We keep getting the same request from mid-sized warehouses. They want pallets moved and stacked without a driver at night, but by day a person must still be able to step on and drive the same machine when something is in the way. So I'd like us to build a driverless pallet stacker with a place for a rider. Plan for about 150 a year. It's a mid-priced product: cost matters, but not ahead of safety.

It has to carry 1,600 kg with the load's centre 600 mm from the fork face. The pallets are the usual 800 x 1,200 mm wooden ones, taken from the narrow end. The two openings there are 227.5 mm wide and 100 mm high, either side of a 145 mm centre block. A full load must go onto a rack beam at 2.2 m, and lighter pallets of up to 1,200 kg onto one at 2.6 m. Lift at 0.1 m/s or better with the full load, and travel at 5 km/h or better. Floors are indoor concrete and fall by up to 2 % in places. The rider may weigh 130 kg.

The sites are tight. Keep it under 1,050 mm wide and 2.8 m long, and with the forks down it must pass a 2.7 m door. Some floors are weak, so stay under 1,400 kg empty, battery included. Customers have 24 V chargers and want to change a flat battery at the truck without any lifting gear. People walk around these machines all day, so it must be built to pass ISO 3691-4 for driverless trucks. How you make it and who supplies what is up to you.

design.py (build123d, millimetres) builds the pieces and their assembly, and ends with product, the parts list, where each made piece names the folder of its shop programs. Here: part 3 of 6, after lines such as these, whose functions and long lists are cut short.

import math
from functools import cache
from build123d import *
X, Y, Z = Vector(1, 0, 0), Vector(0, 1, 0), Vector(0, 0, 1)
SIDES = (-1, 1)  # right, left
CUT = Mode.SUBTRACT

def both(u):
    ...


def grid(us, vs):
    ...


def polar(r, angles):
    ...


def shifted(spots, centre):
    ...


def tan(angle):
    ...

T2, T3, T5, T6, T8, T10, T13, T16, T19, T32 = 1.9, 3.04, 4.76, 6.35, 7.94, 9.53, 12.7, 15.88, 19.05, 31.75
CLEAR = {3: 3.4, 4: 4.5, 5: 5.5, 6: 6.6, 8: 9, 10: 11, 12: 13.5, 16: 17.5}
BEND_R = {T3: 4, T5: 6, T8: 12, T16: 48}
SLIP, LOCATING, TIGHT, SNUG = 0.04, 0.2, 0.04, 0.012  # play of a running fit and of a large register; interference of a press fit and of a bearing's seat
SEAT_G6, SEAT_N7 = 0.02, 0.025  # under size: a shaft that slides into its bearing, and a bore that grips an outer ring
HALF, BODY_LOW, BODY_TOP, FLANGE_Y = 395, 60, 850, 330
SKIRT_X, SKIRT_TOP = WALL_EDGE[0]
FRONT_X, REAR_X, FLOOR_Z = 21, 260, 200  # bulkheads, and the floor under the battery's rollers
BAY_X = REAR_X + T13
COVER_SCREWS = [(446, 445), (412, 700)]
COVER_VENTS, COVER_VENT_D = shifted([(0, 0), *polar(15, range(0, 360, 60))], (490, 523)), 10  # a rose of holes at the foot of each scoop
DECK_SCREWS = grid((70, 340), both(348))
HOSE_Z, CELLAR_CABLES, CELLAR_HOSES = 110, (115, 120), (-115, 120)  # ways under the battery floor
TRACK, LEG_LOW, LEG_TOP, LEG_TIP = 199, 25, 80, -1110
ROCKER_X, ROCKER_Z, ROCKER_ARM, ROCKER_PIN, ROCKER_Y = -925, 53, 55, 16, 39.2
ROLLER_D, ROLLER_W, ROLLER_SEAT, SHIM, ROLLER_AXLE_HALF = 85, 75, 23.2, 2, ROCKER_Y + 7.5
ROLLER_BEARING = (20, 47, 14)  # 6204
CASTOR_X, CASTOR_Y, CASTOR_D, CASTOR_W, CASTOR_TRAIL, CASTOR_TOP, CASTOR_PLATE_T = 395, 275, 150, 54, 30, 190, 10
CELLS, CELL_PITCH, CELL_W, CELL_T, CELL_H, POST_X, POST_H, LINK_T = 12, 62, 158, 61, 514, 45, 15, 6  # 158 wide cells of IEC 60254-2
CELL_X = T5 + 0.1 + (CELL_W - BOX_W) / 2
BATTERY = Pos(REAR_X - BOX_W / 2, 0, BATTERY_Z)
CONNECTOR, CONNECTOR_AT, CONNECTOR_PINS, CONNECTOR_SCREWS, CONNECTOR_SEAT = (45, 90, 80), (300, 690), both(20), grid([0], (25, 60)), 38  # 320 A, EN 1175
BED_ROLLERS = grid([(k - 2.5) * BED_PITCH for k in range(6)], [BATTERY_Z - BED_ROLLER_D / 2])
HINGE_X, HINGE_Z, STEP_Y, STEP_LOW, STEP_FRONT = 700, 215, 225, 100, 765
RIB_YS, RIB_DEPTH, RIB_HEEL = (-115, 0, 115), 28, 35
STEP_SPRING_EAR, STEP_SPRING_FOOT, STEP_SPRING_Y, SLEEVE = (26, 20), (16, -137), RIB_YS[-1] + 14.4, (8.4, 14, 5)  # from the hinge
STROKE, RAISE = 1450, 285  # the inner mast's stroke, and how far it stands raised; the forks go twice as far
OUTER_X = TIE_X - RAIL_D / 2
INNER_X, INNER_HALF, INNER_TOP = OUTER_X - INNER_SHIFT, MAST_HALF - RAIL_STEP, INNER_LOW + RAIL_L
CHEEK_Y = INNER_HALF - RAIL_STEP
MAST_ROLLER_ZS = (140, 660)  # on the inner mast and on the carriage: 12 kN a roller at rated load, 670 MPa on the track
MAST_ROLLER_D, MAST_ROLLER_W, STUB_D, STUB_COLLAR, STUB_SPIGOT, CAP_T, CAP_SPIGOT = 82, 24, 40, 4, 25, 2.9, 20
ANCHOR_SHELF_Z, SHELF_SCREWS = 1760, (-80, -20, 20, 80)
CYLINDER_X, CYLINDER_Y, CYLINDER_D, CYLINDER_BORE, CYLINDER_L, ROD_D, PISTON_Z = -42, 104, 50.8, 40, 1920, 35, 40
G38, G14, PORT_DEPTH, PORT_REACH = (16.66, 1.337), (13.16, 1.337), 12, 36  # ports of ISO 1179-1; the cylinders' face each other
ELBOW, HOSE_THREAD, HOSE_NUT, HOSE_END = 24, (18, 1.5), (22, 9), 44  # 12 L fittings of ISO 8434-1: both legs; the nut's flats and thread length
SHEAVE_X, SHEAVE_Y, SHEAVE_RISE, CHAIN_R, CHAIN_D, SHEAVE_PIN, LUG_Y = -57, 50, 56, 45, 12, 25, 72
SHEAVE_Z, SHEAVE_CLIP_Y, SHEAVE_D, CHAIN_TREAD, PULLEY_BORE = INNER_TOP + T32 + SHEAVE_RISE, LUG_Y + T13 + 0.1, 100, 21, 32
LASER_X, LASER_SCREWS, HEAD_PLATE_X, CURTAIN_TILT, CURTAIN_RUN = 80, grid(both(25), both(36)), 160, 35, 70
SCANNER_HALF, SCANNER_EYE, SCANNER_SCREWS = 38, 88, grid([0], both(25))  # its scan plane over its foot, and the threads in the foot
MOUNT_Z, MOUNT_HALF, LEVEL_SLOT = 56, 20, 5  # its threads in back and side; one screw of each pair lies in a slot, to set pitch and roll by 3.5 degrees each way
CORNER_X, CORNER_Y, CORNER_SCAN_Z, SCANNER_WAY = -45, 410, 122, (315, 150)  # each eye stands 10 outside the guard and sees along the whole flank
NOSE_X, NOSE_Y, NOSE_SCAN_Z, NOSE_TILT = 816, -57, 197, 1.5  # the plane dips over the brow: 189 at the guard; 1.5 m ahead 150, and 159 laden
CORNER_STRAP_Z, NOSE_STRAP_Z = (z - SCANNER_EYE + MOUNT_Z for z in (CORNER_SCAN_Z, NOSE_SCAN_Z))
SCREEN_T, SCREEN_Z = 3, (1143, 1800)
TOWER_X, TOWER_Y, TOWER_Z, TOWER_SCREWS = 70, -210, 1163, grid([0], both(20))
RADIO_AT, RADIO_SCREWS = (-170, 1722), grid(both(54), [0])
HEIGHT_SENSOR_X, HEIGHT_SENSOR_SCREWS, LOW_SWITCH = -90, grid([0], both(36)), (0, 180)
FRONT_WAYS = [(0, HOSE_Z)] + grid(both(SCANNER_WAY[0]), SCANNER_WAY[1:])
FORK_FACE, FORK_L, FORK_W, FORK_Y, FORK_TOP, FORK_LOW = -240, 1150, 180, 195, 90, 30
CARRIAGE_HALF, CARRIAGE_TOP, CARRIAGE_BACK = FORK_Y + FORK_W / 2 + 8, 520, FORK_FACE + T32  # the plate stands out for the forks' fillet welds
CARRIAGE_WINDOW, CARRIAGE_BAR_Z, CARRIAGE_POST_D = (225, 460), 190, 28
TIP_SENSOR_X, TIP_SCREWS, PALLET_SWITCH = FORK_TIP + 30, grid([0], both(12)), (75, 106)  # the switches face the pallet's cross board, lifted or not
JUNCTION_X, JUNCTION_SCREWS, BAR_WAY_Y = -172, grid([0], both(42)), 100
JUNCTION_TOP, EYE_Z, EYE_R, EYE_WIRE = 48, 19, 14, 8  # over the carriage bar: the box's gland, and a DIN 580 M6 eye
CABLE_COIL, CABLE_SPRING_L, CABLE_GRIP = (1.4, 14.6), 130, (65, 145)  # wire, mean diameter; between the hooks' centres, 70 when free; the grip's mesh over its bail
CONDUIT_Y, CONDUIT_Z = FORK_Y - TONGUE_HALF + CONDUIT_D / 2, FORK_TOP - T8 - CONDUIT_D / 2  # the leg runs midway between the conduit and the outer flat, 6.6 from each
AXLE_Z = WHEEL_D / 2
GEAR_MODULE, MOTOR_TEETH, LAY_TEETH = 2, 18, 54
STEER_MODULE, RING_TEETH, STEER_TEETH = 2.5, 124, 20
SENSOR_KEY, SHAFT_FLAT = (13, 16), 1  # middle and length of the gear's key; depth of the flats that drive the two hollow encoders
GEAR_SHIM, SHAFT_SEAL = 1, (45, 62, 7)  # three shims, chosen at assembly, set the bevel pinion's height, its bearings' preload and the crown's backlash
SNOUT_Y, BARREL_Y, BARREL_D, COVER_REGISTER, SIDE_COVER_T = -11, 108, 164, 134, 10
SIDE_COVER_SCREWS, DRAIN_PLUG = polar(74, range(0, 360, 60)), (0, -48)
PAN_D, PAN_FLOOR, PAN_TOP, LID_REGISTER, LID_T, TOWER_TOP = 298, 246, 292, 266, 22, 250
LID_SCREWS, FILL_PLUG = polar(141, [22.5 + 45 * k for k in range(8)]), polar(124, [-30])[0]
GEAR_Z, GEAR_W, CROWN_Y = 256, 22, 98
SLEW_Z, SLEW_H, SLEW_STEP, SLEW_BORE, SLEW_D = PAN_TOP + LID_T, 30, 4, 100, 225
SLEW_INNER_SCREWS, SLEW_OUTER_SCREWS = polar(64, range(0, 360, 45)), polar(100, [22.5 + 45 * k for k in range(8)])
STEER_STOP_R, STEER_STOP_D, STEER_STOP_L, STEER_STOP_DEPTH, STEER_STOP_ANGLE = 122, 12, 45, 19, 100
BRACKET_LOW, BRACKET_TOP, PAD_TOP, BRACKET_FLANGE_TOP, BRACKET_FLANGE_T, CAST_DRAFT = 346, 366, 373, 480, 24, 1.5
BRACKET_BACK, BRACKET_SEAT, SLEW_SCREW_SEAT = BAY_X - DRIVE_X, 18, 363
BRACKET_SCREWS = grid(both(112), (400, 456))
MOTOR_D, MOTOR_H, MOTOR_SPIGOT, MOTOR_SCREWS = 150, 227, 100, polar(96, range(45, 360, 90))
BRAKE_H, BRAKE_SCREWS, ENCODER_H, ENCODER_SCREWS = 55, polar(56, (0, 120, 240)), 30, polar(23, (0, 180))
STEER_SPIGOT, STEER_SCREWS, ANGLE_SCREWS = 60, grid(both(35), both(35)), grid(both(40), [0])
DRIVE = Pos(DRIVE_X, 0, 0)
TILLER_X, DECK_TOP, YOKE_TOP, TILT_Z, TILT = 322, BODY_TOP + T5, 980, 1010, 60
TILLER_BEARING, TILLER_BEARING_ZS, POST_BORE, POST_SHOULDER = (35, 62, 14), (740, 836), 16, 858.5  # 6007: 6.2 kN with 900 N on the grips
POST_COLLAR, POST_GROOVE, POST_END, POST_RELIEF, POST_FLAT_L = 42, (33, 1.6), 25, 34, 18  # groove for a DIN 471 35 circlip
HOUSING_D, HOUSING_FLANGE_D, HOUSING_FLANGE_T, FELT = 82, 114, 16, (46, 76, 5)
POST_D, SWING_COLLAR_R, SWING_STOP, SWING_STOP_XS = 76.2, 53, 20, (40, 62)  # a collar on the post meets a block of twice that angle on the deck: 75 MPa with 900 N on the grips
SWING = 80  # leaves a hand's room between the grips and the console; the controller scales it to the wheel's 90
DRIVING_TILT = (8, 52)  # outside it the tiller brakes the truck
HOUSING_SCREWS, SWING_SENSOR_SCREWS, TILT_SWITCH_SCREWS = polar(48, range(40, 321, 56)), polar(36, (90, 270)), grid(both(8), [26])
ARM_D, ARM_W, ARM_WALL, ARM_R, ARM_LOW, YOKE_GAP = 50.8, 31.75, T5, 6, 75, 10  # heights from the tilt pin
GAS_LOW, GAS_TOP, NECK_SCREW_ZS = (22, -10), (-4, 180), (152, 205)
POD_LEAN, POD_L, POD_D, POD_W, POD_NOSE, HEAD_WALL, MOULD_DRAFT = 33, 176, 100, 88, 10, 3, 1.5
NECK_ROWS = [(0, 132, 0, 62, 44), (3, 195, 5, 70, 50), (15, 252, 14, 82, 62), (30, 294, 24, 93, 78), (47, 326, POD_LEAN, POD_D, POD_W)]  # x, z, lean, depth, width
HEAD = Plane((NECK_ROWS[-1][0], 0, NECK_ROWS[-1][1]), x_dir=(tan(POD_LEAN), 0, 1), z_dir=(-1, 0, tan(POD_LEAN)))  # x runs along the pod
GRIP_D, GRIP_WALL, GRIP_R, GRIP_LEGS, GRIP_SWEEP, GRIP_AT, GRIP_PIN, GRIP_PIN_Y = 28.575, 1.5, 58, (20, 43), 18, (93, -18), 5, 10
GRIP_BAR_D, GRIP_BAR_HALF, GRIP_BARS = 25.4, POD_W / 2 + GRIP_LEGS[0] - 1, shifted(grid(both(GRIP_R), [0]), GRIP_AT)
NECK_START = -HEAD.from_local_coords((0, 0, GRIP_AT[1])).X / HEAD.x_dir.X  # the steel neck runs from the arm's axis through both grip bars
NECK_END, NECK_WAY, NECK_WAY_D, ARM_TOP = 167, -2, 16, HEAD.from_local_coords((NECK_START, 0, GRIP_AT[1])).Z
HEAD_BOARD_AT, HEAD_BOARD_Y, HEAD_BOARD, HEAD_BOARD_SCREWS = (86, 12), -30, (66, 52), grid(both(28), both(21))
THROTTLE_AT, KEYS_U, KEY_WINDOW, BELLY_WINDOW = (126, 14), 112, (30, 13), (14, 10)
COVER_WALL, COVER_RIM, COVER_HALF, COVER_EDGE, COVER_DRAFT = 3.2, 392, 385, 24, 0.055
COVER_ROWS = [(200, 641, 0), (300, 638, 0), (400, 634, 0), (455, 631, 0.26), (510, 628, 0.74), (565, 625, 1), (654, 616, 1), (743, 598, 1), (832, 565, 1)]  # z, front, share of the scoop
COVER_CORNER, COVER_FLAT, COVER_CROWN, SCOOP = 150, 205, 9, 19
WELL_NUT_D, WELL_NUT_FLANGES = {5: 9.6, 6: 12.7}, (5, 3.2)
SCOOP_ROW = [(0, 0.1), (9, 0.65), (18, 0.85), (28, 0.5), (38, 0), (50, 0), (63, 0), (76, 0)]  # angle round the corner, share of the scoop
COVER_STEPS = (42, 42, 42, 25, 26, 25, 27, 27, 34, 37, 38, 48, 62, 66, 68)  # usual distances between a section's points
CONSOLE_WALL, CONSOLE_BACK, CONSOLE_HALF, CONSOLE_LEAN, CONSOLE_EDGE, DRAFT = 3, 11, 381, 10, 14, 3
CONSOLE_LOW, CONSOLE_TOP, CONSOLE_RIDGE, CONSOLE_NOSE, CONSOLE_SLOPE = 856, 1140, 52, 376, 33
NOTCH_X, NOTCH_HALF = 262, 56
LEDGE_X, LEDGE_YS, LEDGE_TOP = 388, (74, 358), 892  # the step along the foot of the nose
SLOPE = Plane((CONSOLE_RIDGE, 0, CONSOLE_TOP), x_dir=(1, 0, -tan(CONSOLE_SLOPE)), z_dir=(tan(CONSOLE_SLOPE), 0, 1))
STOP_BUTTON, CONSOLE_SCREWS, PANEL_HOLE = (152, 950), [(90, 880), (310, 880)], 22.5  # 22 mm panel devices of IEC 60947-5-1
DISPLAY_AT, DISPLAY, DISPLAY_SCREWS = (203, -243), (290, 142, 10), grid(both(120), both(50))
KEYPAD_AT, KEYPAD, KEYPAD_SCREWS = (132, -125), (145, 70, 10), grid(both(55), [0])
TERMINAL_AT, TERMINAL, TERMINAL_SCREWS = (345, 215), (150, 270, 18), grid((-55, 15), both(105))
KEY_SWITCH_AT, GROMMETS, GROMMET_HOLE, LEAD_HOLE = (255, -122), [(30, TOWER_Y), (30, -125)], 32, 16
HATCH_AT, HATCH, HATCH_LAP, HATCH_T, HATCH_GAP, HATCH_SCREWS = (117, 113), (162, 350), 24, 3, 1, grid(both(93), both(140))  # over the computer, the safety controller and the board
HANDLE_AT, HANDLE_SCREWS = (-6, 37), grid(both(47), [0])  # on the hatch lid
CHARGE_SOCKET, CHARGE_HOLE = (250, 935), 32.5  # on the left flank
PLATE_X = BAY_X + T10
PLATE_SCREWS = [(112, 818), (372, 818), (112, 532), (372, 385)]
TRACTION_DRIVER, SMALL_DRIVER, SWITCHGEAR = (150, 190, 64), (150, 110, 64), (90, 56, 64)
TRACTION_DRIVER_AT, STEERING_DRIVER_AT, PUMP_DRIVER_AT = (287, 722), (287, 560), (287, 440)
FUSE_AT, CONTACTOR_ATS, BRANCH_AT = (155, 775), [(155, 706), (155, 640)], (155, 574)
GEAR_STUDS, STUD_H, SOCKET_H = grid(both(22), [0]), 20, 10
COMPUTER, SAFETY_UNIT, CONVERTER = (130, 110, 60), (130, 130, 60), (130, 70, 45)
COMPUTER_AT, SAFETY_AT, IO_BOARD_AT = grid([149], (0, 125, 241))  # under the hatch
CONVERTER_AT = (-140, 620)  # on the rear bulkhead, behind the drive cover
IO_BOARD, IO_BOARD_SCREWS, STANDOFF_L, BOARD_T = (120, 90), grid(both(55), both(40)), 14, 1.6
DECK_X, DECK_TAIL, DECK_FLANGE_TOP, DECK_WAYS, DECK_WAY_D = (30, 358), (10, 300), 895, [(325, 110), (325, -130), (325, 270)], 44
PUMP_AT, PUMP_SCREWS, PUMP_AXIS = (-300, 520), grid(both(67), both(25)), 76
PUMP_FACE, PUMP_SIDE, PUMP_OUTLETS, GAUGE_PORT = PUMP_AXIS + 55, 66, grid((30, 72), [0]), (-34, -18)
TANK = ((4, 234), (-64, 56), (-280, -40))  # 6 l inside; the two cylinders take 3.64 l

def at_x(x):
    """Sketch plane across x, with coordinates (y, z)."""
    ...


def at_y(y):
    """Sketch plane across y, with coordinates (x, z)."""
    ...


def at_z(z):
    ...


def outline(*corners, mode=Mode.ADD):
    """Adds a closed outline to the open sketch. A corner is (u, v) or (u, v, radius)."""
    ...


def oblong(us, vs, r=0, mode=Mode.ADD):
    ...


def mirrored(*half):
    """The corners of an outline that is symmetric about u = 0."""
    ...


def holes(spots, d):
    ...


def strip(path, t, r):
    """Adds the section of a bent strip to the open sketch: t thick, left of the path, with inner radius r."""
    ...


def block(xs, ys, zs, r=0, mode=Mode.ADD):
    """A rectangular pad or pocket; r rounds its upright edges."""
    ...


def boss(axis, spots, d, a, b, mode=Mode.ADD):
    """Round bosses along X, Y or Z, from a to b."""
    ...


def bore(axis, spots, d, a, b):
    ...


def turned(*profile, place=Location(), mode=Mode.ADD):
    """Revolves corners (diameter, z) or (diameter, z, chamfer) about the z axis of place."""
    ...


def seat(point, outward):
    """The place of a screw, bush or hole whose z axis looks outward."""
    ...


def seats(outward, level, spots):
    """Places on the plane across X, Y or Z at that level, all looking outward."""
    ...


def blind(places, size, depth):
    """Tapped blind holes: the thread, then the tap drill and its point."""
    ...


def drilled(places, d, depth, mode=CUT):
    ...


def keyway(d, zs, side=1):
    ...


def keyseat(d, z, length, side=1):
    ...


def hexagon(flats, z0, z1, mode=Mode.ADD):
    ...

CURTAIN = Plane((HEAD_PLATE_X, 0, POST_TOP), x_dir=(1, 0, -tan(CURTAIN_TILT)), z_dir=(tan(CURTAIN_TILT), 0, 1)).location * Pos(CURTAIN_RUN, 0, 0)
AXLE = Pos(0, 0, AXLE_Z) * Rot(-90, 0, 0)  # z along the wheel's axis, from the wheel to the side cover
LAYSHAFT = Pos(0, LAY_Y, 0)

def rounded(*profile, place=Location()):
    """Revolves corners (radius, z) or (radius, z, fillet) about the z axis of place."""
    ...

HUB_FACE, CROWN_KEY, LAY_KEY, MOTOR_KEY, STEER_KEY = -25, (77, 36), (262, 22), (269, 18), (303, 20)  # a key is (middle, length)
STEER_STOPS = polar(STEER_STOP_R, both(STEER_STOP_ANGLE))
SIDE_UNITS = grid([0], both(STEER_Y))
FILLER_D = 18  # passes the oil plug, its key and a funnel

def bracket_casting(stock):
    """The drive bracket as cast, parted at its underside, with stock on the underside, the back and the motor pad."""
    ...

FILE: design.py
def make_drive_bracket():
    with BuildPart() as bracket:
        add(bracket_casting(0))
        split(bisect_by=at_x(BRACKET_BACK))
        bore(Z, [(0, 0)], SLEW_D + LOCATING, BRACKET_LOW, SLEW_Z + SLEW_STEP + SLEW_H)
        bore(Z, [(0, 0)], MOTOR_SPIGOT, BRACKET_LOW, PAD_TOP)
        bore(Z, SIDE_UNITS, STEER_SPIGOT, BRACKET_LOW, PAD_TOP)
        bore(Z, SLEW_OUTER_SCREWS, CLEAR[8], BRACKET_LOW, PAD_TOP)
        bore(Z, SLEW_OUTER_SCREWS, 15, SLEW_SCREW_SEAT, PAD_TOP)
        bore(Z, MOTOR_SCREWS, 8, BRACKET_LOW, PAD_TOP)
        bore(Z, shifted(STEER_SCREWS, SIDE_UNITS[0]) + shifted(ANGLE_SCREWS, SIDE_UNITS[1]), 6, BRACKET_LOW, PAD_TOP)
        bore(Z, STEER_STOPS, STEER_STOP_D, BRACKET_LOW, PAD_TOP)
        bore(Z, [FILL_PLUG], FILLER_D, BRACKET_LOW, PAD_TOP)
        bore(X, BRACKET_SCREWS, CLEAR[12], BRACKET_BACK, BRACKET_BACK + BRACKET_FLANGE_T)
        bore(X, BRACKET_SCREWS, 24, BRACKET_BACK + BRACKET_SEAT, BRACKET_BACK + BRACKET_FLANGE_T + 2)
    return bracket.part


MOTOR_TOP = PAD_TOP + MOTOR_H
PHASES = grid((-26, 0, 26), [MOTOR_TOP - 40])


def make_motor_stator():
    with BuildPart() as stator:
        with BuildSketch(at_z(PAD_TOP)):
            Circle(MOTOR_D / 2 + 3)
            for angle in (45, 135):
                SlotCenterToCenter(192, 22, rotation=angle)
            holes(MOTOR_SCREWS, CLEAR[8])
        extrude(amount=12)
        turned((0, PAD_TOP - 5), (MOTOR_SPIGOT - SLIP, PAD_TOP - 5, 1), (MOTOR_SPIGOT - SLIP, PAD_TOP + 12), (MOTOR_D, PAD_TOP + 12), (MOTOR_D, MOTOR_TOP, 4), (0, MOTOR_TOP))
        block(both(42), (50, 84), (MOTOR_TOP - 62, MOTOR_TOP - 18), 4)  # terminal block
        boss(Y, PHASES, 14, 84, 96)
        turned((0, PAD_TOP - 5), (26.1, PAD_TOP - 5), (26.1, PAD_TOP + 30), (84, PAD_TOP + 30), (84, MOTOR_TOP - 30), (20.1, MOTOR_TOP - 30), (20.1, MOTOR_TOP), (0, MOTOR_TOP), mode=CUT)
        bore(Z, BRAKE_SCREWS, 6, MOTOR_TOP - 14, MOTOR_TOP)
    return stator.part


INPUT_SEAL_Z, SEAL_SLEEVE_ZS = SLEW_Z - 6, (SLEW_Z - 12, SLEW_Z + 4)


def make_seal_sleeve():  # the seal runs on it, so that the motor's pinion goes in through the seal
    (low, top), d = SEAL_SLEEVE_ZS, SHAFT_SEAL[0]
    with BuildPart() as sleeve:
        turned((20 - TIGHT, low, 0.5), (d - 3, low), (d, low + 4), (d, top, 0.5), (20 - TIGHT, top, 0.5))
    return sleeve.part


def make_motor_rotor():
    end, collar, top = GEAR_Z + 1, GEAR_Z + GEAR_W + 4, MOTOR_TOP + BRAKE_H + ENCODER_H - 8
    with BuildPart() as rotor:
        turned((0, end + 14), (5, end + 14), (5, end), (14, end, 0.5), (14, collar), (20, collar, 0.5), (20, SEAL_SLEEVE_ZS[1]), (26, SEAL_SLEEVE_ZS[1]), (26, PAD_TOP + 30.1), (83, PAD_TOP + 30.1),
               (83, MOTOR_TOP - 30.1), (20, MOTOR_TOP - 30.1), (20, MOTOR_TOP + 30), (10, MOTOR_TOP + 30), (10, top), (0, top))
        keyseat(14, *MOTOR_KEY)
        keyseat(20, MOTOR_TOP + 16, STEER_KEY[1])
        block(both(5), (-5, SHAFT_FLAT - 5), (MOTOR_TOP + BRAKE_H, top), mode=CUT)
    return rotor.part


def make_brake_magnet():
    with BuildPart() as brake:
        turned((100, 0), (130, 0), (130, BRAKE_H, 2), (28, BRAKE_H), (28, 28.1), (40, 28.1), (40, 20.1), (100, 20.1), (100, 11.9), (40, 11.9), (40, 6), (100, 6))
        bore(Z, BRAKE_SCREWS, CLEAR[6], 0, BRAKE_H)
        bore(Z, ENCODER_SCREWS, 4, BRAKE_H - 8, BRAKE_H)
    return brake.part


def make_brake_disc():
    with BuildPart() as disc:
        turned((20, 4), (36, 4), (36, 12), (98, 12), (98, 20), (36, 20), (36, 28), (20, 28))
        keyway(20, (4, 28))
    return disc.part


def make_encoder_case():
    with BuildPart() as case:
        turned((20.1, 0), (58, 0), (58, ENCODER_H, 2), (0, ENCODER_H), (0, ENCODER_H - 6), (20.1, ENCODER_H - 6))
        bore(Z, ENCODER_SCREWS, CLEAR[4], 0, ENCODER_H)
        drilled([Rot(0, 0, 180 / MOTOR_TEETH) * seat((0, -29, 12), -Y)], 4, 20)  # passes the hub's set screw
    return case.part


def make_steering_motor_case():
    with BuildPart() as case:
        block(both(43), both(43), (0, 10), 8)
        turned((0, -5), (STEER_SPIGOT - SLIP, -5, 1), (STEER_SPIGOT - SLIP, 10), (80, 10), (80, 88), (86, 88), (86, 215, 3), (60, 215), (60, 240, 3), (0, 240))
        turned((0, -5), (28.1, -5), (28.1, 20), (50, 20), (50, 40), (0, 40), mode=CUT)
        bore(Z, STEER_SCREWS, CLEAR[6], 0, 10)
    return case.part


STEER_PINION_Z = PAN_TOP - 2


def make_steering_motor_shaft():
    end, collar = STEER_PINION_Z + 1, STEER_PINION_Z + LID_T + 4
    with BuildPart() as shaft:
        turned((0, end + 18), (8, end + 18), (8, end), (20, end, 0.5), (20, collar), (28, collar), (28, PAD_TOP + 20.1), (49, PAD_TOP + 20.1), (49, PAD_TOP + 39.9), (0, PAD_TOP + 39.9))
        keyseat(20, *STEER_KEY)
    return shaft.part


def make_angle_sensor_case():
    with BuildPart() as case:
        with BuildSketch():
            SlotCenterToCenter(80, 16)
            Circle(33)
            holes(ANGLE_SCREWS, CLEAR[6])
        extrude(amount=6)
        turned((0, -24), (STEER_SPIGOT - SLIP, -24, 1), (STEER_SPIGOT - SLIP, 6), (58, 6), (58, 44, 2), (0, 44))
        turned((0, -24), (10.1, -24), (10.1, 0), (30, 0), (30, 10), (0, 10), mode=CUT)
    return case.part


SENSOR_GEAR_Z = PAN_TOP + 8


def make_angle_sensor_shaft():
    with BuildPart() as shaft:
        turned((0, SENSOR_GEAR_Z), (10, SENSOR_GEAR_Z, 0.5), (10, PAD_TOP + 0.1), (29, PAD_TOP + 0.1), (29, PAD_TOP + 9.9), (0, PAD_TOP + 9.9))
        keyseat(10, SENSOR_GEAR_Z + SENSOR_KEY[0], SENSOR_KEY[1])
    return shaft.part

def make_power_pack():
    """Its flange lies on x = 0: valve block in the middle, motor above, tank below."""
    axis = [(PUMP_AXIS, 0)]
    with BuildPart() as pack:
        block((0, 12), both(78), both(40))
        bore(X, PUMP_SCREWS, CLEAR[8], 0, 12)
        block((12, PUMP_FACE), both(54), both(40), 4)
        turned((0, 40), (125, 40), (125, 250, 6), (0, 250), place=Pos(PUMP_AXIS, 0, 0))
        block(*TANK, 20)
        boss(Z, [(TANK[0][1] - 28, 0)], 36, TANK[2][1], TANK[2][1] + 22)  # filler and breather
        boss(Z, shifted(grid([0], both(25)), axis[0]), 16, 250, 266)  # motor terminals
        boss(X, [(0, 10)], 36, PUMP_FACE, PUMP_FACE + 50)  # lowering valve's coil
        boss(X, [(30, -22)], 22, PUMP_FACE, PUMP_FACE + 20)  # relief valve
        boss(Y, PUMP_OUTLETS, 28, 54, PUMP_SIDE)
        bore(Y, PUMP_OUTLETS, G38[0], PUMP_SIDE - PORT_DEPTH - 2, PUMP_SIDE)
        bore(X, [GAUGE_PORT], G14[0], PUMP_FACE - PORT_DEPTH - 2, PUMP_FACE)  # on the cylinders' side of the check valve
    return pack.part


def make_pressure_sensor():
    with BuildPart() as sensor:
        turned((0, -PORT_DEPTH), (G14[0], -PORT_DEPTH, 1), (G14[0], 0), (20, 0), (20, 48, 1), (12, 48), (12, 60), (0, 60))
        hexagon(22, 0, 10)
    return sensor.part


# ---- Deck and tiller
def flank(x, z, side, inset=0):
    """A place on the console's leaning side, looking outward."""
    outward = Vector(0, side, tan(CONSOLE_LEAN)).normalized()
    return seat(Vector(x, side * (CONSOLE_HALF - (z - CONSOLE_LOW) * tan(CONSOLE_LEAN)), z) - outward * inset, outward)


def unit_screws(size, corners=True):
    return grid(both(size[0] / 2 - 7), both(size[1] / 2 - 8) if corners else [0])


DECK_UNIT_SCREWS = shifted(unit_screws(COMPUTER), COMPUTER_AT) + shifted(unit_screws(SAFETY_UNIT), SAFETY_AT)
CONVERTER_SCREWS = shifted(unit_screws(CONVERTER, False), CONVERTER_AT)
DECK_PATH = [(s * (CONSOLE_HALF - CONSOLE_WALL * math.hypot(1, tan(CONSOLE_LEAN)) - (z - CONSOLE_LOW) * tan(CONSOLE_LEAN)), z) for s in SIDES for z in (BODY_TOP, DECK_FLANGE_TOP)[::s]]
DECK_FLANGE_HOLES = [flank(x, z, s, CONSOLE_WALL) for x, z in CONSOLE_SCREWS for s in SIDES]


def make_deck():
    with BuildPart() as deck:
        with BuildSketch(at_x(DECK_X[0])):
            strip(DECK_PATH, T5, BEND_R[T5])
        extrude(amount=DECK_X[1] - DECK_X[0])
        block((DECK_X[1] - 20, COVER_RIM - 2), both(NOTCH_HALF + 10), (BODY_TOP, DECK_TOP), 8)
        block((DECK_TAIL[0], DECK_X[0] + 20), both(DECK_TAIL[1]), (BODY_TOP, DECK_TOP), 8)  # keeps the battery's gas out of the console
        for spots, d in (([(TILLER_X, 0)], FELT[0]), (shifted(HOUSING_SCREWS, (TILLER_X, 0)), CLEAR[8]), (DECK_SCREWS, 7), (DECK_WAYS, DECK_WAY_D), (DECK_UNIT_SCREWS, 5), (shifted(IO_BOARD_SCREWS, IO_BOARD_AT), 4.2)):
            bore(Z, spots, d, BODY_TOP, DECK_TOP)
        drilled(DECK_FLANGE_HOLES, 5, T5 + 1)
    return deck.part


def make_tiller_housing():
    (low, high), d, width = TILLER_BEARING_ZS, TILLER_BEARING[1] - SEAT_N7, TILLER_BEARING[2]
    under = BODY_TOP - HOUSING_FLANGE_T
    with BuildPart() as housing:
        turned((d, low, 0.5), (HOUSING_D, low, 1), (HOUSING_D, under), (HOUSING_FLANGE_D, under, 0.5), (HOUSING_FLANGE_D, BODY_TOP, 0.5), (d, BODY_TOP, 0.5), (d, high), (d - 6, high), (d - 6, low + width), (d, low + width))
        bore(Z, HOUSING_SCREWS, 8, under, BODY_TOP)
        blind(seats(-Z, low, SWING_SENSOR_SCREWS), 4, 9)
    return housing.part


def make_tiller_post():  # it slides through both bearings by hand, and lies between its collar and a circlip
    (low, high), d, width, under, (root, groove) = TILLER_BEARING_ZS, TILLER_BEARING[0] - SEAT_G6, TILLER_BEARING[2], POST_SHOULDER, POST_GROOVE
    with BuildPart() as post:
        turned((POST_BORE, low - 24, 0.5), (POST_END, low - 24, 0.5), (POST_END, low - 5), (d, low - 5, 0.5), (d, low - groove), (root, low - groove), (root, low), (d, low),
               (d, low + width), (POST_RELIEF, low + width + 2), (POST_RELIEF, high - 2), (d, high), (d, high + width),
               (POST_COLLAR, high + width), (POST_COLLAR, under), (POST_D, under, 0.5), (POST_D, YOKE_TOP, 0.5), (POST_BORE, YOKE_TOP, 0.5))
        block((POST_END / 2 - SHAFT_FLAT, POST_END), both(POST_END), (low - 24, low - 24 + POST_FLAT_L), mode=CUT)
        blind(seats(Z, YOKE_TOP, TILT_SWITCH_SCREWS), 3, 7)
    return post.part


def make_swing_collar():  # welded round the back of the post; it passes over the housing's screws
    with BuildPart() as collar:
        with BuildSketch():
            Circle(SWING_COLLAR_R)
            holes([(0, 0)], POST_D)
            outline((0, 0), *polar(2 * SWING_COLLAR_R, (-SWING - SWING_STOP, 0, SWING + SWING_STOP)), mode=CUT)
        extrude(amount=-T10)
    return collar.part


def make_swing_stop():
    with BuildPart() as stop:
        with BuildSketch():
            outline(*[(x, s * x * tan(SWING_STOP)) for s in SIDES for x in SWING_STOP_XS[::s]])
        extrude(amount=T19)
    return stop.part


def make_swing_sensor_case():
    with BuildPart() as case:
        turned((POST_END + 10.1, -23), (HOUSING_D, -23, 1), (HOUSING_D, 0), (52, 0), (52, -6), (POST_END + 10.1, -6))
        bore(Z, SWING_SENSOR_SCREWS, CLEAR[4], -23, 0)
        bore(X, [(0, -15)], 4, 0, HOUSING_D)  # passes the hub's set screw
    return case.part


def make_yoke_lug():
    foot = YOKE_TOP - TILT_Z
    with BuildPart() as lug:
        with BuildSketch(at_y(0)):
            outline((-22, foot), (31, foot), (33, -4, 8), (12, 18, 14), (-18, 18, 16))
            holes([(0, 0)], 14)
            holes([GAS_LOW], 6)
        extrude(amount=T10 / 2, both=True)
    return lug.part


def make_arm_cheek():
    """Its heel meets the post when the tiller is upright, and its toe when it is down. Between them a lobe covers the tilt switch."""
    foot, (first, last) = YOKE_TOP - TILT_Z, [angle - 90 for angle in DRIVING_TILT]
    lobe = [*polar(20, [first]), *polar(28, [first]), (*polar(30.3, [(first + last) / 2])[0], 24), *polar(28, [last]), *polar(20, [last])]
    toe = [tuple(Vector(x, foot).rotate(Axis.Z, TILT))[:2] for x in (12, 24)]
    with BuildPart() as cheek:
        with BuildSketch(at_y(0)):
            outline((-28, foot), (-14, foot), (-9, -18, 3), *lobe, (20, -3, 3), *toe, (19, 45, 30), (19, ARM_LOW + 55, 6), (-19, ARM_LOW + 55, 6), (-19, 45, 30), (-28, 0, 30))
            holes([(0, 0)], 12)
        extrude(amount=T5 / 2, both=True)
    return cheek.part


def arm_tube(zs):
    block(both(ARM_D / 2), both(ARM_W / 2), zs, ARM_R)
    block(both(ARM_D / 2 - ARM_WALL), both(ARM_W / 2 - ARM_WALL), zs, ARM_R - ARM_WALL, CUT)


def make_tiller_arm():
    with BuildPart() as arm:
        arm_tube((ARM_LOW, ARM_TOP + ARM_D))
        split(bisect_by=Plane((0, 0, ARM_TOP), z_dir=(tan(POD_LEAN / 2), 0, 1)), keep=Keep.BOTTOM)
        bore(Y, [GAS_TOP], 6, -ARM_W, ARM_W)
        bore(Y, grid([0], NECK_SCREW_ZS), 5, -ARM_W, ARM_W)
    return arm.part


NECK_BARS = [(0, u - NECK_START) for u, _ in GRIP_BARS]


def make_tiller_neck():  # mitred to the arm; it carries the grip bars, so that the shells take none of a rider's pull
    with BuildPart() as neck:
        arm_tube((-ARM_D, NECK_END - NECK_START))
        split(bisect_by=Plane((0, 0, 0), z_dir=(-tan(POD_LEAN / 2), 0, 1)))
        bore(Y, NECK_BARS, GRIP_BAR_D + 0.1, -ARM_W, ARM_W)
        bore(X, [(0, NECK_WAY - NECK_START)], NECK_WAY_D, -ARM_D, 0)
    return neck.part


def make_tilt_switch():
    with BuildPart() as switch:
        block(both(12), both(4), (0, 10), 1)
        bore(Z, grid(both(TILT_SWITCH_SCREWS[-1][0]), [0]), CLEAR[3], 0, 10)
    return switch.part


def half_section(plane, depth, width, wall=0, r=0.3):
    """The left half of a section, drafted from the parting; inside a wall it reaches past the parting."""
    side, top, low, lean = depth / 2 - wall, width / 2 - wall, -1 if wall else 0, tan(MOULD_DRAFT)
    with BuildSketch(plane) as section:
        outline(*mirrored((side - low * lean, low), (side - top * lean, top, max(r * width - wall, 1))))
    return section.sketch


def leaning(plane, way):
    """The plane turned about its x axis by the mould's draft."""
    return Plane(plane.location * Rot(way * MOULD_DRAFT, 0, 0))


def pod_plane(u):
    return Plane(HEAD.from_local_coords((u, 0, 0)), x_dir=-HEAD.z_dir, z_dir=HEAD.x_dir)


def head_body(wall):
    """The left half of the tiller's neck and pod, or the room inside it."""
    neck = [Plane((x, 0, z), x_dir=(1, 0, -tan(lean)), z_dir=(tan(lean), 0, 1)) for x, z, lean, *_ in NECK_ROWS]
    neck[0] = leaning(neck[0].offset(wall), 1)
    shoulder = pod_plane(POD_L - POD_NOSE - 0.3 * wall)
    with BuildPart() as body:
        loft([half_section(plane, *row[3:], wall) for plane, row in zip(neck, NECK_ROWS)])
        loft([half_section(plane, POD_D, POD_W, wall) for plane in (neck[-1], shoulder)])
        loft([half_section(shoulder, POD_D, POD_W, wall), half_section(leaning(pod_plane(POD_L - wall), -1), POD_D - POD_NOSE - wall, POD_W - POD_NOSE - wall, 0.6 * wall)])
    return body.part


def cones(spots, d, start, end, mode=Mode.ADD):
    """Drafted bosses along y at places of the pod, d across at their tips."""
    for u, w in spots:
        place = HEAD.location * seat((u, end, w), Y * math.copysign(1, start - end))
        turned((0, 0), (d, 0), (d + 2 * abs(start - end) * tan(MOULD_DRAFT), abs(start - end)), (0, abs(start - end)), place=place, mode=mode)


NECK_SEAT = ARM_W / 2 + HEAD_WALL
NECK_SEATS = seats(Y, NECK_SEAT, grid([0], NECK_SCREW_ZS))
KEY_PLANE = Plane(HEAD.from_local_coords((KEYS_U, 0, POD_D / 2)), x_dir=HEAD.x_dir, z_dir=HEAD.z_dir)


def head_outside():
    with BuildPart() as body:
        add(head_body(0))
        for place in NECK_SEATS:
            turned((0, 0), (11, 0), (12, 12), (0, 12), place=place, mode=CUT)
    return body.part


def head_room(board):
    """All that the mould's core leaves free in a left shell, with or without the bosses for the board."""
    bosses = shifted(HEAD_BOARD_SCREWS, HEAD_BOARD_AT) * board
    with BuildPart() as room:
        add(head_body(HEAD_WALL))
        for place in NECK_SEATS:
            turned((0, -HEAD_WALL), (16, -HEAD_WALL), (17, 12), (0, 12), place=place, mode=CUT)
        cones(GRIP_BARS, GRIP_BAR_D + 5.5, POD_W / 2, ARM_W / 2 + 0.1, CUT)
        cones(bosses, 6, POD_W / 2, -HEAD_BOARD_Y, CUT)
        for plane, (half, high) in ((at_z(NECK_ROWS[0][1]), (ARM_D / 2 + 0.5, ARM_W / 2 + 0.2)), (KEY_PLANE, KEY_WINDOW), (pod_plane(POD_L), BELLY_WINDOW)):
            extrude(half_section(plane, 2 * half + 0.2, 2 * high + 0.2, 0.1, 0), HEAD_WALL + 2, both=True)
        cones(GRIP_BARS, GRIP_BAR_D + 0.2, ARM_W / 2 - 1, POD_W / 2 + 1)
        drilled([HEAD.location * seat((u, -HEAD_BOARD_Y, w), -Y) for u, w in bosses], 2.3, 9, Mode.ADD)
        drilled([HEAD.location * seat((THROTTLE_AT[0], POD_W / 2, THROTTLE_AT[1]), Y)], 12.3, HEAD_WALL + 1, Mode.ADD)
        drilled(NECK_SEATS, CLEAR[5], HEAD_WALL + 1, Mode.ADD)
    return room.part


def make_head_shell_left():
    with BuildPart() as shell:
        add(head_outside())
        add(head_room(False), mode=CUT)
    return shell.part


def make_head_shell_right():
    with BuildPart() as shell:
        add(mirror(head_outside(), Plane.XZ, mode=Mode.PRIVATE))
        add(mirror(head_room(True), Plane.XZ, mode=Mode.PRIVATE), mode=CUT)
    return shell.part


def make_grip():
    """A loop, swept toward the driver."""
    root, leg = GRIP_LEGS
    way = Y.rotate(Axis.X, -GRIP_SWEEP)
    bent = Vector(0, root, -GRIP_R) + Z.rotate(Axis.X, -GRIP_SWEEP) * GRIP_R
    loop = bent + way * leg
    with BuildPart() as grip:
        with BuildLine() as path:
            for side in both(X * GRIP_R):
                Line(side, side + Y * root)
                TangentArc(side + Y * root, side + bent, tangent=Y)
                Line(side + bent, side + loop)
            ThreePointArc(loop - X * GRIP_R, loop + way * GRIP_R, loop + X * GRIP_R)
        with BuildSketch(Plane((-GRIP_R, 0, 0), z_dir=Y)):
            Circle(GRIP_D / 2)
            Circle(GRIP_D / 2 - GRIP_WALL, mode=CUT)
        sweep(path=path.wire())
        bore(Z, grid(both(GRIP_R), [GRIP_PIN_Y]), GRIP_PIN, -GRIP_D, GRIP_D)
    return grip.part


def make_grip_bar():
    with BuildPart() as bar:
        boss(Y, [(0, 0)], GRIP_BAR_D, -GRIP_BAR_HALF, GRIP_BAR_HALF)
        bore(Z, grid([0], both(POD_W / 2 + GRIP_PIN_Y)), GRIP_PIN, -GRIP_D, GRIP_D)
    return bar.part


def window_neck(half, high):
    """The part of a switch that the two head shells close round."""
    block(both(half - 0.5), both(high - 0.15), (-HEAD_WALL - 0.5, 0), 1.5)
    block(both(half + 2), both(high + 2), (-HEAD_WALL - 4, -HEAD_WALL - 0.5), 2)


def make_lift_keypad():
    with BuildPart() as keypad:
        block(both(36), both(18), (0, 2), 6)
        boss(Z, grid((-22, 0, 22), [0]), 17, 2, 5)
        window_neck(*KEY_WINDOW)
    return keypad.part


def make_throttle():
    with BuildPart() as throttle:
        turned((0, -13), (12, -13, 0.5), (12, 0), (30, 0), (24, 26, 3), (0, 26))
        with BuildSketch(at_z(4)):
            SlotOverall(42, 10, rotation=90)
        extrude(amount=20)
    return throttle.part


def make_belly_button():
    with BuildPart() as button:
        block(both(34), both(34), (0, 20), 14)
        fillet(button.edges().group_by(Axis.Z)[-1], 9)
        window_neck(*BELLY_WINDOW)
    return button.part


def board(size, screws):
    with BuildPart() as card:
        with BuildSketch():
            Rectangle(*size)
            holes(screws, 3.2)
        extrude(amount=BOARD_T)
    return card.part


def make_tiller_board():
    return board(HEAD_BOARD, HEAD_BOARD_SCREWS)


def make_io_board():
    return board(IO_BOARD, IO_BOARD_SCREWS)


# ---- Drive cover and console
def cover_points(z, front, scoop, inset):
    """A section of the cover's outside, from behind the right rim to behind the left one. The upper ones fall toward the front, for draft."""
    start = front - COVER_CORNER - COVER_CROWN
    side = lambda x: COVER_HALF - inset - COVER_DRAFT * (x - COVER_RIM)
    half = [(x, side(x)) for x in (300 + (start - 325) * k / 3 for k in range(4))]
    for angle, share in SCOOP_ROW:
        across, along = polar(1, [angle])[0]
        x = start + (COVER_CORNER - inset) * along
        half.append((x, COVER_FLAT + (side(x) - COVER_FLAT) * across - SCOOP * scoop * share))
    half += [(front - inset - COVER_CROWN * f * f, COVER_FLAT * f) for f in (0.95, 0.65, 0.33, 0)]
    fall = COVER_DRAFT * min(max((z - SKIRT_TOP) / (COVER_ROWS[-1][0] - SKIRT_TOP), 0), 1)
    return [Vector(x, y, z - fall * (x - COVER_RIM)) for x, y in [(x, -y) for x, y in half] + half[-2::-1]]


@cache
def cover_body(wall):
    """All that lies inside the cover's outer face, or a wall inside it; it runs on past both trim lines."""
    z, front, scoop = COVER_ROWS[-1]
    edge = polar(1, (22, 45, 68, 90))  # round the top edge
    rows = [cover_points(*row, 0) for row in COVER_ROWS] + [cover_points(z + COVER_EDGE * up, front - 10 * up, scoop, COVER_EDGE * (1 - out)) for out, up in edge]
    steps = [*COVER_STEPS, *COVER_STEPS[::-1]]
    runs = [sum(steps[:k]) for k in range(len(steps) + 1)]
    sections = []
    for i, (row, rise) in enumerate(zip(rows, [0] * len(COVER_ROWS) + [up for _, up in edge])):
        curve, points = Edge.make_spline(row, parameters=runs).geom_adaptor(), []
        for k, point in enumerate(row):
            along = Vector(curve.DN(runs[k], 1)).normalized()
            upward = sum(((b[k] - a[k]).normalized() for a, b in zip(rows[max(i - 1, 0):i + 1], rows[max(i, 1):i + 2])), Vector())
            normal, level = along.cross(upward).normalized(), (row[len(row) // 2] - row[0]).cross(row[-1] - row[0]).normalized()
            out = along.cross(level)
            points.append(point - level * (wall * rise) - out * (wall * (1 - rise * normal.dot(level)) / normal.dot(out) if rise < 1 else 0))
        sections.append(Face(Wire([Edge.make_spline(points, parameters=runs), Edge.make_line(points[-1], points[0])])))
    with BuildPart() as body:
        for first, last in ((0, 2), (2, 5), (5, 8), (8, 12)):  # foot, start of the scoops, shoulder, top edge
            loft(sections[first:last + 1])
    return body.part


def cover_side(x):
    return COVER_HALF - COVER_DRAFT * (x - COVER_RIM)


def make_drive_cover():
    with BuildPart() as cover:
        add(cover_body(0))
        add(cover_body(COVER_WALL), mode=CUT)
        split(bisect_by=at_x(COVER_RIM))
        split(bisect_by=at_z(SKIRT_TOP + 1))
        bore(Y, COVER_SCREWS, WELL_NUT_D[6], -HALF, HALF)
        bore(Y, COVER_VENTS, COVER_VENT_D, -HALF, HALF)
    return cover.part


def well_nut(size, flange, wall):  # as it is set, with its bulge
    d, back = WELL_NUT_D[size], -wall - 0.4
    with BuildPart() as part:
        turned((size, -14), (d - 1, -14), (d + 1.5, back - 2), (d + 1.5, back), (d, back), (d, 0), (d + 4, 0), (d + 4, flange, 0.5), (size, flange))
    return part.part


@cache
def console_body(wall):
    """All that lies inside the console's outer face, or a wall inside it; it runs on below the trim line."""
    low, top, draft, slope = CONSOLE_LOW - 20, CONSOLE_TOP - wall, tan(DRAFT), tan(CONSOLE_SLOPE)
    back = lambda z: CONSOLE_BACK + wall + (z - CONSOLE_LOW) * draft
    nose = lambda z: CONSOLE_NOSE - wall - (z - CONSOLE_LOW) * draft
    side = lambda z: CONSOLE_HALF - wall * math.hypot(1, tan(CONSOLE_LEAN)) - (z - CONSOLE_LOW) * tan(CONSOLE_LEAN)
    ridge = CONSOLE_RIDGE - wall * tan(CONSOLE_SLOPE / 2)
    brow = (top - slope * (nose(0) - ridge)) / (1 - slope * draft)
    with BuildPart() as body:
        with BuildSketch(at_y(0)):
            outline((back(low), low), (nose(low), low), (nose(brow), brow), (ridge, top), (back(top), top))
        extrude(amount=HALF, both=True)
        with BuildSketch(at_x(0)):
            outline(*mirrored((side(low), low), (side(top + 1), top + 1)))
        extrude(amount=CONSOLE_NOSE + 10, mode=Mode.INTERSECT)
        for z in (low, top):  # the tiller's notch
            with BuildSketch(at_z(z)):
                half = NOTCH_HALF + wall + (z - CONSOLE_LOW) * draft
                oblong((NOTCH_X + NOTCH_HALF - half, CONSOLE_NOSE + 60), both(half), half - 20)
        loft(mode=CUT)
        in_notch = lambda p: abs(p.Y) < NOTCH_HALF + 12 + wall and 200 < p.X < CONSOLE_NOSE - 10 and p.Z < top - slope * (p.X - ridge) - 1
        fillet([e for e in body.edges() if e.center().Z > low + 1 and not in_notch(e.center())], CONSOLE_EDGE - wall)
        for s in SIDES:
            with BuildPart(mode=Mode.PRIVATE) as ledge:
                with BuildSketch(at_z(low)):
                    oblong((CONSOLE_NOSE - 30, LEDGE_X - wall), (s * (LEDGE_YS[0] + wall), s * (LEDGE_YS[1] - wall)), 16 - wall)
                extrude(amount=LEDGE_TOP - wall - low, taper=DRAFT)
                fillet(ledge.edges().group_by(Axis.Z)[-1], 6 - wall)
            add(ledge.part)
    return body.part


def on_slope(spots, height=0):
    return [SLOPE.location * Pos(u, v, height) for u, v in spots]


PANEL_SCREWS = shifted(DISPLAY_SCREWS, DISPLAY_AT) + shifted(KEYPAD_SCREWS, KEYPAD_AT) + shifted(TERMINAL_SCREWS, TERMINAL_AT)
CONSOLE_HOLES = [
    (on_slope(PANEL_SCREWS), CLEAR[4]),
    (on_slope([DISPLAY_AT, KEYPAD_AT, TERMINAL_AT]), LEAD_HOLE),
    (on_slope(GROMMETS), GROMMET_HOLE),
    (on_slope([KEY_SWITCH_AT]) + [flank(*STOP_BUTTON, s) for s in SIDES], PANEL_HOLE),
    ([flank(x, z, s) for x, z in CONSOLE_SCREWS for s in SIDES], CLEAR[5]),
    ([flank(*CHARGE_SOCKET, 1)], CHARGE_HOLE),
    (on_slope(shifted(HATCH_SCREWS, HATCH_AT)), WELL_NUT_D[5]),
]
HATCH_PLACE, HATCH_R = on_slope([HATCH_AT])[0], 12


def make_console():
    with BuildPart() as hood:
        add(console_body(0))
        add(console_body(CONSOLE_WALL), mode=CUT)
        split(bisect_by=at_z(CONSOLE_LOW))
        for places, d in CONSOLE_HOLES:
            drilled(places, d, CONSOLE_WALL + 1)
        with BuildSketch(HATCH_PLACE):
            RectangleRounded(*HATCH, HATCH_R)
        extrude(amount=CONSOLE_WALL + 1, both=True, mode=CUT)
    return hood.part


def make_hatch_lid():
    with BuildPart() as lid:
        with BuildSketch():
            RectangleRounded(*[size + 2 * HATCH_LAP for size in HATCH], HATCH_R + 8)
            holes(HATCH_SCREWS + shifted(HANDLE_SCREWS, HANDLE_AT), CLEAR[5])
        extrude(amount=HATCH_T)
    return lid.part


def make_hatch_handle():
    half = HANDLE_SCREWS[-1][0]
    with BuildPart() as handle:
        with BuildSketch(at_y(0)):
            outline(*mirrored((half + 7, 0), (half + 7, 30, 14)))
            outline(*mirrored((half - 7, 0), (half - 7, 22, 6)), mode=CUT)
        extrude(amount=9, both=True)
        bore(Z, HANDLE_SCREWS, 5, 0, 11)
    return handle.part


# ---- Electrics
def panel(size, screws, bezel):
    """A flat operator panel, screwed from behind."""
    with BuildPart() as part:
        block(both(size[0] / 2), both(size[1] / 2), (0, size[2]), 8)
        chamfer(part.edges().group_by(Axis.Z)[-1], 2)
        block(both(size[0] / 2 - bezel), both(size[1] / 2 - bezel), (size[2] - 1, size[2]), 3, CUT)
        bore(Z, screws, 4, 0, 7)
    return part.part


def make_stop_collar():
    with BuildPart() as collar:
        turned((0, -48), (20, -48), (20, -18), (22, -18), (22, 0), (60, 0), (60, 2), (30, 4), (30, 14), (0, 14))
    return collar.part


def make_stop_button():
    with BuildPart() as button:
        turned((0, 14), (36, 14), (40, 18), (40, 24), (30, 29), (0, 30))
    return button.part


def make_key_switch():
    with BuildPart() as switch:
        turned((0, -40), (20, -40), (20, -18), (22, -18), (22, 0), (56, 0), (52, 10, 2), (0, 10))
        block(both(32), both(8), (10, 28), 6)
    return switch.part


def make_charging_socket():
    with BuildPart() as socket:
        turned((0, -45), (28, -45), (28, -16), (32, -16), (32, 0), (46, 0), (46, 3), (38, 3), (38, 9, 2), (0, 9))
    return socket.part


def unit(size, corners=True, studs=(), plugs=()):
    """A cased unit on its flange, which lies on z = 0, with terminal studs and plug sockets on top."""
    length, width, height = size
    with BuildPart() as part:
        block(both(length / 2), both(width / 2), (0, 5), 4)
        bore(Z, unit_screws(size, corners), CLEAR[5], 0, 5)
        block(both(length / 2 - 14), both(width / 2), (5, height), 5)
        for x, y in studs:
            boss(Z, [(x, y)], 16, height, height + STUD_H)
        for x, y in plugs:
            block((x - 20, x + 20), (y - 8, y + 8), (height, height + SOCKET_H), 2)
    return part.part


def make_controller_plate():
    with BuildPart() as plate:
        with BuildSketch(at_x(0)):
            outline((382, 374, 6), (382, 828, 10), (100, 828, 6), (100, 520, 6), (200, 520, 10), (200, 374, 6))
            holes(PLATE_SCREWS, CLEAR[6])
            holes(PLATE_UNIT_SCREWS, 5)
        extrude(amount=T10)
    return plate.part


PLATE_UNIT_SCREWS = (shifted(unit_screws(TRACTION_DRIVER), TRACTION_DRIVER_AT) + [spot for at in (STEERING_DRIVER_AT, PUMP_DRIVER_AT) for spot in shifted(unit_screws(SMALL_DRIVER), at)]
                     + [spot for at in (FUSE_AT, *CONTACTOR_ATS, BRANCH_AT) for spot in shifted(unit_screws(SWITCHGEAR, False), at)])


SCANNER_BACK_SEATS, SCANNER_SIDE_SEATS = (seats(way, -SCANNER_HALF, grid(both(MOUNT_HALF), [MOUNT_Z])) for way in (-X, -Y))
SCANNER_FOOT_SEATS = seats(-Z, 0, SCANNER_SCREWS)


def make_safety_scanner():  # it looks along +x, and 135 degrees to each side
    with BuildPart() as scanner:
        block(both(SCANNER_HALF), both(SCANNER_HALF), (0, SCANNER_EYE - 16), 14)
        turned((0, SCANNER_EYE - 16), (56, SCANNER_EYE - 16), (70, SCANNER_EYE + 16), (70, 110, 2), (0, 110))
        drilled(SCANNER_FOOT_SEATS + SCANNER_BACK_SEATS + SCANNER_SIDE_SEATS, 5, 10)
    return scanner.part


def make_navigation_laser():
    with BuildPart() as laser:
        turned((0, 0), (112, 0), (112, 80, 4), (84, 80), (92, 128), (92, 140, 4), (0, 140))
        bore(Z, LASER_SCREWS, 5, 0, 10)
    return laser.part


def make_tower_base():
    with BuildPart() as base:
        turned((0, 0), (62, 0), (62, 55), (76, 67), (0, 67))
        bore(Z, TOWER_SCREWS, 5, 0, 10)
    return base.part


def make_tower_lamp():
    with BuildPart() as lamp:
        turned((0, 67), (84, 67, 4), (84, 184, 4), (0, 184))
    return lamp.part


def make_tower_sounder():
    with BuildPart() as sounder:
        turned((0, 184), (60, 184), (60, 198), (74, 204), (74, 280), (50, 304), (0, 304))
    return sounder.part


def make_tower_spot():
    with BuildPart() as spot:
        rounded((0, 304), (25, 304), (42, 326, 12), (36, 364, 18), (0, 370))
    return spot.part


def make_radio():
    with BuildPart() as radio:
        block((0, 3), both(62), both(10))
        block((0, 30), both(44), both(18), 3)
        bore(X, RADIO_SCREWS, CLEAR[6], 0, 3)
        boss(Z, [(18, 30)], 9, 18, 150)  # aerial
    return radio.part


def make_height_sensor():
    with BuildPart() as sensor:
        block(both(20), both(44), (0, 5), 4)
        block(both(25), both(26), (5, 56), 6)
        bore(Z, HEIGHT_SENSOR_SCREWS, CLEAR[5], 0, 5)
        boss(Z, [(0, 0)], 10, 56, 64)
    return sensor.part


def make_junction_box():
    with BuildPart() as box:
        block(both(14), both(50), (0, 5), 4)
        block(both(25), both(32), (5, 36), 5)
        hexagon(19, 36, JUNCTION_TOP)
        bore(Z, JUNCTION_SCREWS, CLEAR[5], 0, 5)
    return box.part


def make_tip_sensor():
    with BuildPart() as sensor:
        block(both(16), both(19), (-18, 0), 3)
        bore(Z, TIP_SCREWS, 4, -11, 0)
    return sensor.part


# ---- Places
FLIP = Rot(180, 0, 0)
HANDS = (FLIP, Location())  # a left piece, turned over, serves on the right
MAST, CARRIAGE = Pos(0, 0, RAISE), Pos(0, 0, 2 * RAISE)
PLATFORM, TILLER = Pos(HINGE_X, 0, HINGE_Z), Pos(TILLER_X, 0, 0)
ARM = TILLER * Pos(0, 0, TILT_Z)
GRIPS = ARM * HEAD.location
GRIP_PLACES = [GRIPS * Pos(GRIP_AT[0], s * POD_W / 2, GRIP_AT[1]) * Rot(0, 0, 90 - 90 * s) for s in SIDES]
THROTTLES = [GRIPS * Plane((THROTTLE_AT[0], s * POD_W / 2, THROTTLE_AT[1]), X, Y * s).location for s in SIDES]
HEAD_CARD = GRIPS * Plane((HEAD_BOARD_AT[0], HEAD_BOARD_Y, HEAD_BOARD_AT[1]), X, Y).location
HUB, LAY, ROTOR = DRIVE * AXLE, DRIVE * LAYSHAFT, DRIVE * Rot(0, 0, 180 / MOTOR_TEETH)
STEER_MOTOR, ANGLE_SENSOR = (DRIVE * Pos(*spot) for spot in SIDE_UNITS)
STEER_SHAFT, SENSOR_SHAFT = (place * Rot(0, 0, 180 / STEER_TEETH) for place in (STEER_MOTOR, ANGLE_SENSOR))
SENSOR_HUBS = [ROTOR * Pos(0, 0, MOTOR_TOP + BRAKE_H + 12) * Rot(0, 0, -90), TILLER * Pos(0, 0, TILLER_BEARING_ZS[0] - 15)]
LEG_YS, FORK_YS = both(TRACK), both(FORK_Y)
ROLLERS = [seat((ROCKER_X + x, y, ROLLER_D / 2), Y) for y in LEG_YS for x in both(ROCKER_ARM)]
ROLLER_BEARINGS = [place * Pos(0, 0, z) for place in ROLLERS for z in (-ROLLER_SEAT - ROLLER_BEARING[2], ROLLER_SEAT)]
CASTORS = [Pos(CASTOR_X, y, 0) for y in both(CASTOR_Y)]
CELL_YS = [(k - (CELLS - 1) / 2) * CELL_PITCH for k in range(CELLS)]
POSTS, CONNECTOR_PLACE = BATTERY * Pos(CELL_X, 0, T5 + CELL_H + POST_H), Pos(REAR_X, *CONNECTOR_AT)
BATTERY_LUGS = [POSTS * Pos(POST_X, y, 0) for y in (CELL_YS[0], CELL_YS[-1])]
BED = seats(X, FRONT_X + T19, BED_ROLLERS)

STUBS = [MAST * seat((OUTER_X, s * INNER_HALF, z), Y * s) for s in SIDES for z in MAST_ROLLER_ZS] + [CARRIAGE * seat((INNER_X, s * CHEEK_Y, z), Y * s) for s in SIDES for z in MAST_ROLLER_ZS]
MAST_ROLLER = (STUB_D, MAST_ROLLER_D, MAST_ROLLER_W)
SHEAVE_AXIS = MAST * seat((SHEAVE_X, 0, SHEAVE_Z), Y)
SHEAVES = [MAST * seat((SHEAVE_X, s * SHEAVE_Y, SHEAVE_Z), Y * s) for s in SIDES]
ANCHORS = [Pos(SHEAVE_X + CHAIN_R, y, ANCHOR_SHELF_Z + T19) for y in both(SHEAVE_Y)] + [CARRIAGE * Pos(SHEAVE_X - CHAIN_R, y, CARRIAGE_BAR_Z + T19) for y in both(SHEAVE_Y)]
NOSE_SCANNER = Pos(NOSE_X - MOUNT_HALF, NOSE_Y, NOSE_STRAP_Z) * Rot(0, NOSE_TILT, 0) * Pos(MOUNT_HALF, 0, -MOUNT_Z)
SCANNERS = [Pos(CORNER_X, s * CORNER_Y, CORNER_SCAN_Z - SCANNER_EYE) * Rot(0, 0, 90 * s) for s in SIDES] + [CURTAIN * Pos(0, 0, T5), NOSE_SCANNER]
SCANNER_SEATS = [place * hole for place, pair in zip(SCANNERS, (SCANNER_BACK_SEATS, SCANNER_BACK_SEATS, SCANNER_FOOT_SEATS, SCANNER_SIDE_SEATS)) for hole in pair]
KEEPER, CABLE_EYE = MAST * Pos(SHEAVE_X, 0, SHEAVE_Z), CARRIAGE * Pos(SHEAVE_X - CHAIN_R, 0, CARRIAGE_BAR_Z + T19)
HOOK_R = (CABLE_COIL[1] - CABLE_COIL[0]) / 2
CABLE_SPRING = CABLE_EYE * Pos(0, 0, EYE_Z + EYE_R - EYE_WIRE / 2 + HOOK_R)
CABLE_BAIL = CABLE_SPRING * Pos(0, 0, CABLE_SPRING_L + HOOK_R - 2.1)
CONDUITS = [CARRIAGE * Pos(CARRIAGE_BACK, s * CONDUIT_Y, CONDUIT_Z) * turn for s, turn in zip(SIDES, HANDS)]
TOWER, SCREEN_X = Pos(TOWER_X, TOWER_Y, TOWER_Z), FRONT_X + SCREEN_T
JUNCTION = CARRIAGE * Pos(JUNCTION_X, 0, CARRIAGE_BAR_Z + T19)
STOP_BUTTONS = [flank(*STOP_BUTTON, s) for s in SIDES]
CHARGER, MODE_SWITCH = flank(*CHARGE_SOCKET, 1), on_slope([KEY_SWITCH_AT])[0]
PUMP = Pos(BAY_X, *PUMP_AT)
BARRELS = [Pos(CYLINDER_X, s * CYLINDER_Y, LEG_TOP) * Rot(0, 0, -90 * s) for s in SIDES]
ELBOWS = [Plane((CYLINDER_X, s * (CYLINDER_Y - PORT_REACH), HOSE_Z), X, Y * -s).location for s in SIDES] + [PUMP * Plane((x, PUMP_SIDE, z), -Z, Y).location for x, z in PUMP_OUTLETS]
HOSE_ENDS, PRESSURE_SENSOR = [place * seat((ELBOW, 0, ELBOW), X) for place in ELBOWS], PUMP * seat((PUMP_FACE, *GAUGE_PORT), X)
OIL_PLUGS = [DRIVE * seats(Y, BARREL_Y + SIDE_COVER_T, shifted([DRAIN_PLUG], (0, AXLE_Z)))[0], DRIVE * Pos(*FILL_PLUG, SLEW_Z)]
HOUSING_SEATS = [TILLER * place for place in seats(Z, DECK_TOP, HOUSING_SCREWS)]
SPRING_SEATS = [PLATFORM * place for s in SIDES for place in seats(Y * s, s * (RIB_YS[-1] + T8 / 2), [STEP_SPRING_FOOT, STEP_SPRING_EAR])]
WAYS = seats(X, FRONT_X + T19, FRONT_WAYS) + [CARRIAGE * place for place in seats(Z, CARRIAGE_BAR_Z + T19, grid([JUNCTION_X], both(BAR_WAY_Y)))]
WELL_NUTS = [[seat((x, s * cover_side(x), z), Y * s) for s in SIDES] for x, z in COVER_SCREWS]


def between(a, b, y=0):
    """The place at the point a of the plane across y whose z axis looks to b."""
    return Pos(a[0], y, a[1]) * Rot(0, math.degrees(math.atan2(b[0] - a[0], b[1] - a[1])), 0)


def on_plate(at):
    return at_x(PLATE_X).location * Pos(*at)


def on_bulkhead(at):
    return at_x(BAY_X).location * Pos(*at)


def on_deck(at):
    return Pos(*at, DECK_TOP)


def lead(d, finish, *corners, r=None):
    """A cable or hose in straight runs and bends of radius r, or of 3.2 diameters. A corner is a point of the chassis, or (body, point)."""
    bodies = [c[0] if isinstance(c, tuple) and isinstance(c[0], str) else "chassis" for c in corners]
    points = [Vector(c if body == "chassis" else c[1]) for c, body in zip(corners, bodies)]
    ways = [(b - a).normalized() for a, b in zip(points, points[1:])]
    through = [(bodies[0], points[0], ways[0])]
    for body, point, a, b in zip(bodies[1:], points[1:], ways, ways[1:]):
        run = (r or 3.2 * d) * tan(a.get_angle(b) / 2)
        through += [(body, point - a * run, a), (body, point + b * run, b)] if run > 0.5 else [(body, point, a)]
    through.append((bodies[-1], points[-1], ways[-1]))
    return {"d": d, "finish": finish, "through": [[body, list(point), list(way)] for body, point, way in through]}


def over_sheave(rising, falling):
    """Joins a chain or cable that rises from the carriage to its run down the fixed mast."""
    y = rising["through"][0][1][1]
    top = [["inner mast", [SHEAVE_X + x, y, SHEAVE_Z + RAISE + z], [z / CHAIN_R, 0, -x / CHAIN_R]] for x, z in polar(CHAIN_R, (180, 135, 90, 45, 0))]
    return {**rising, "through": rising["through"] + top + falling["through"]}


def on(body, place, *points):
    return [(body, (place * Pos(*point)).position) for point in points]
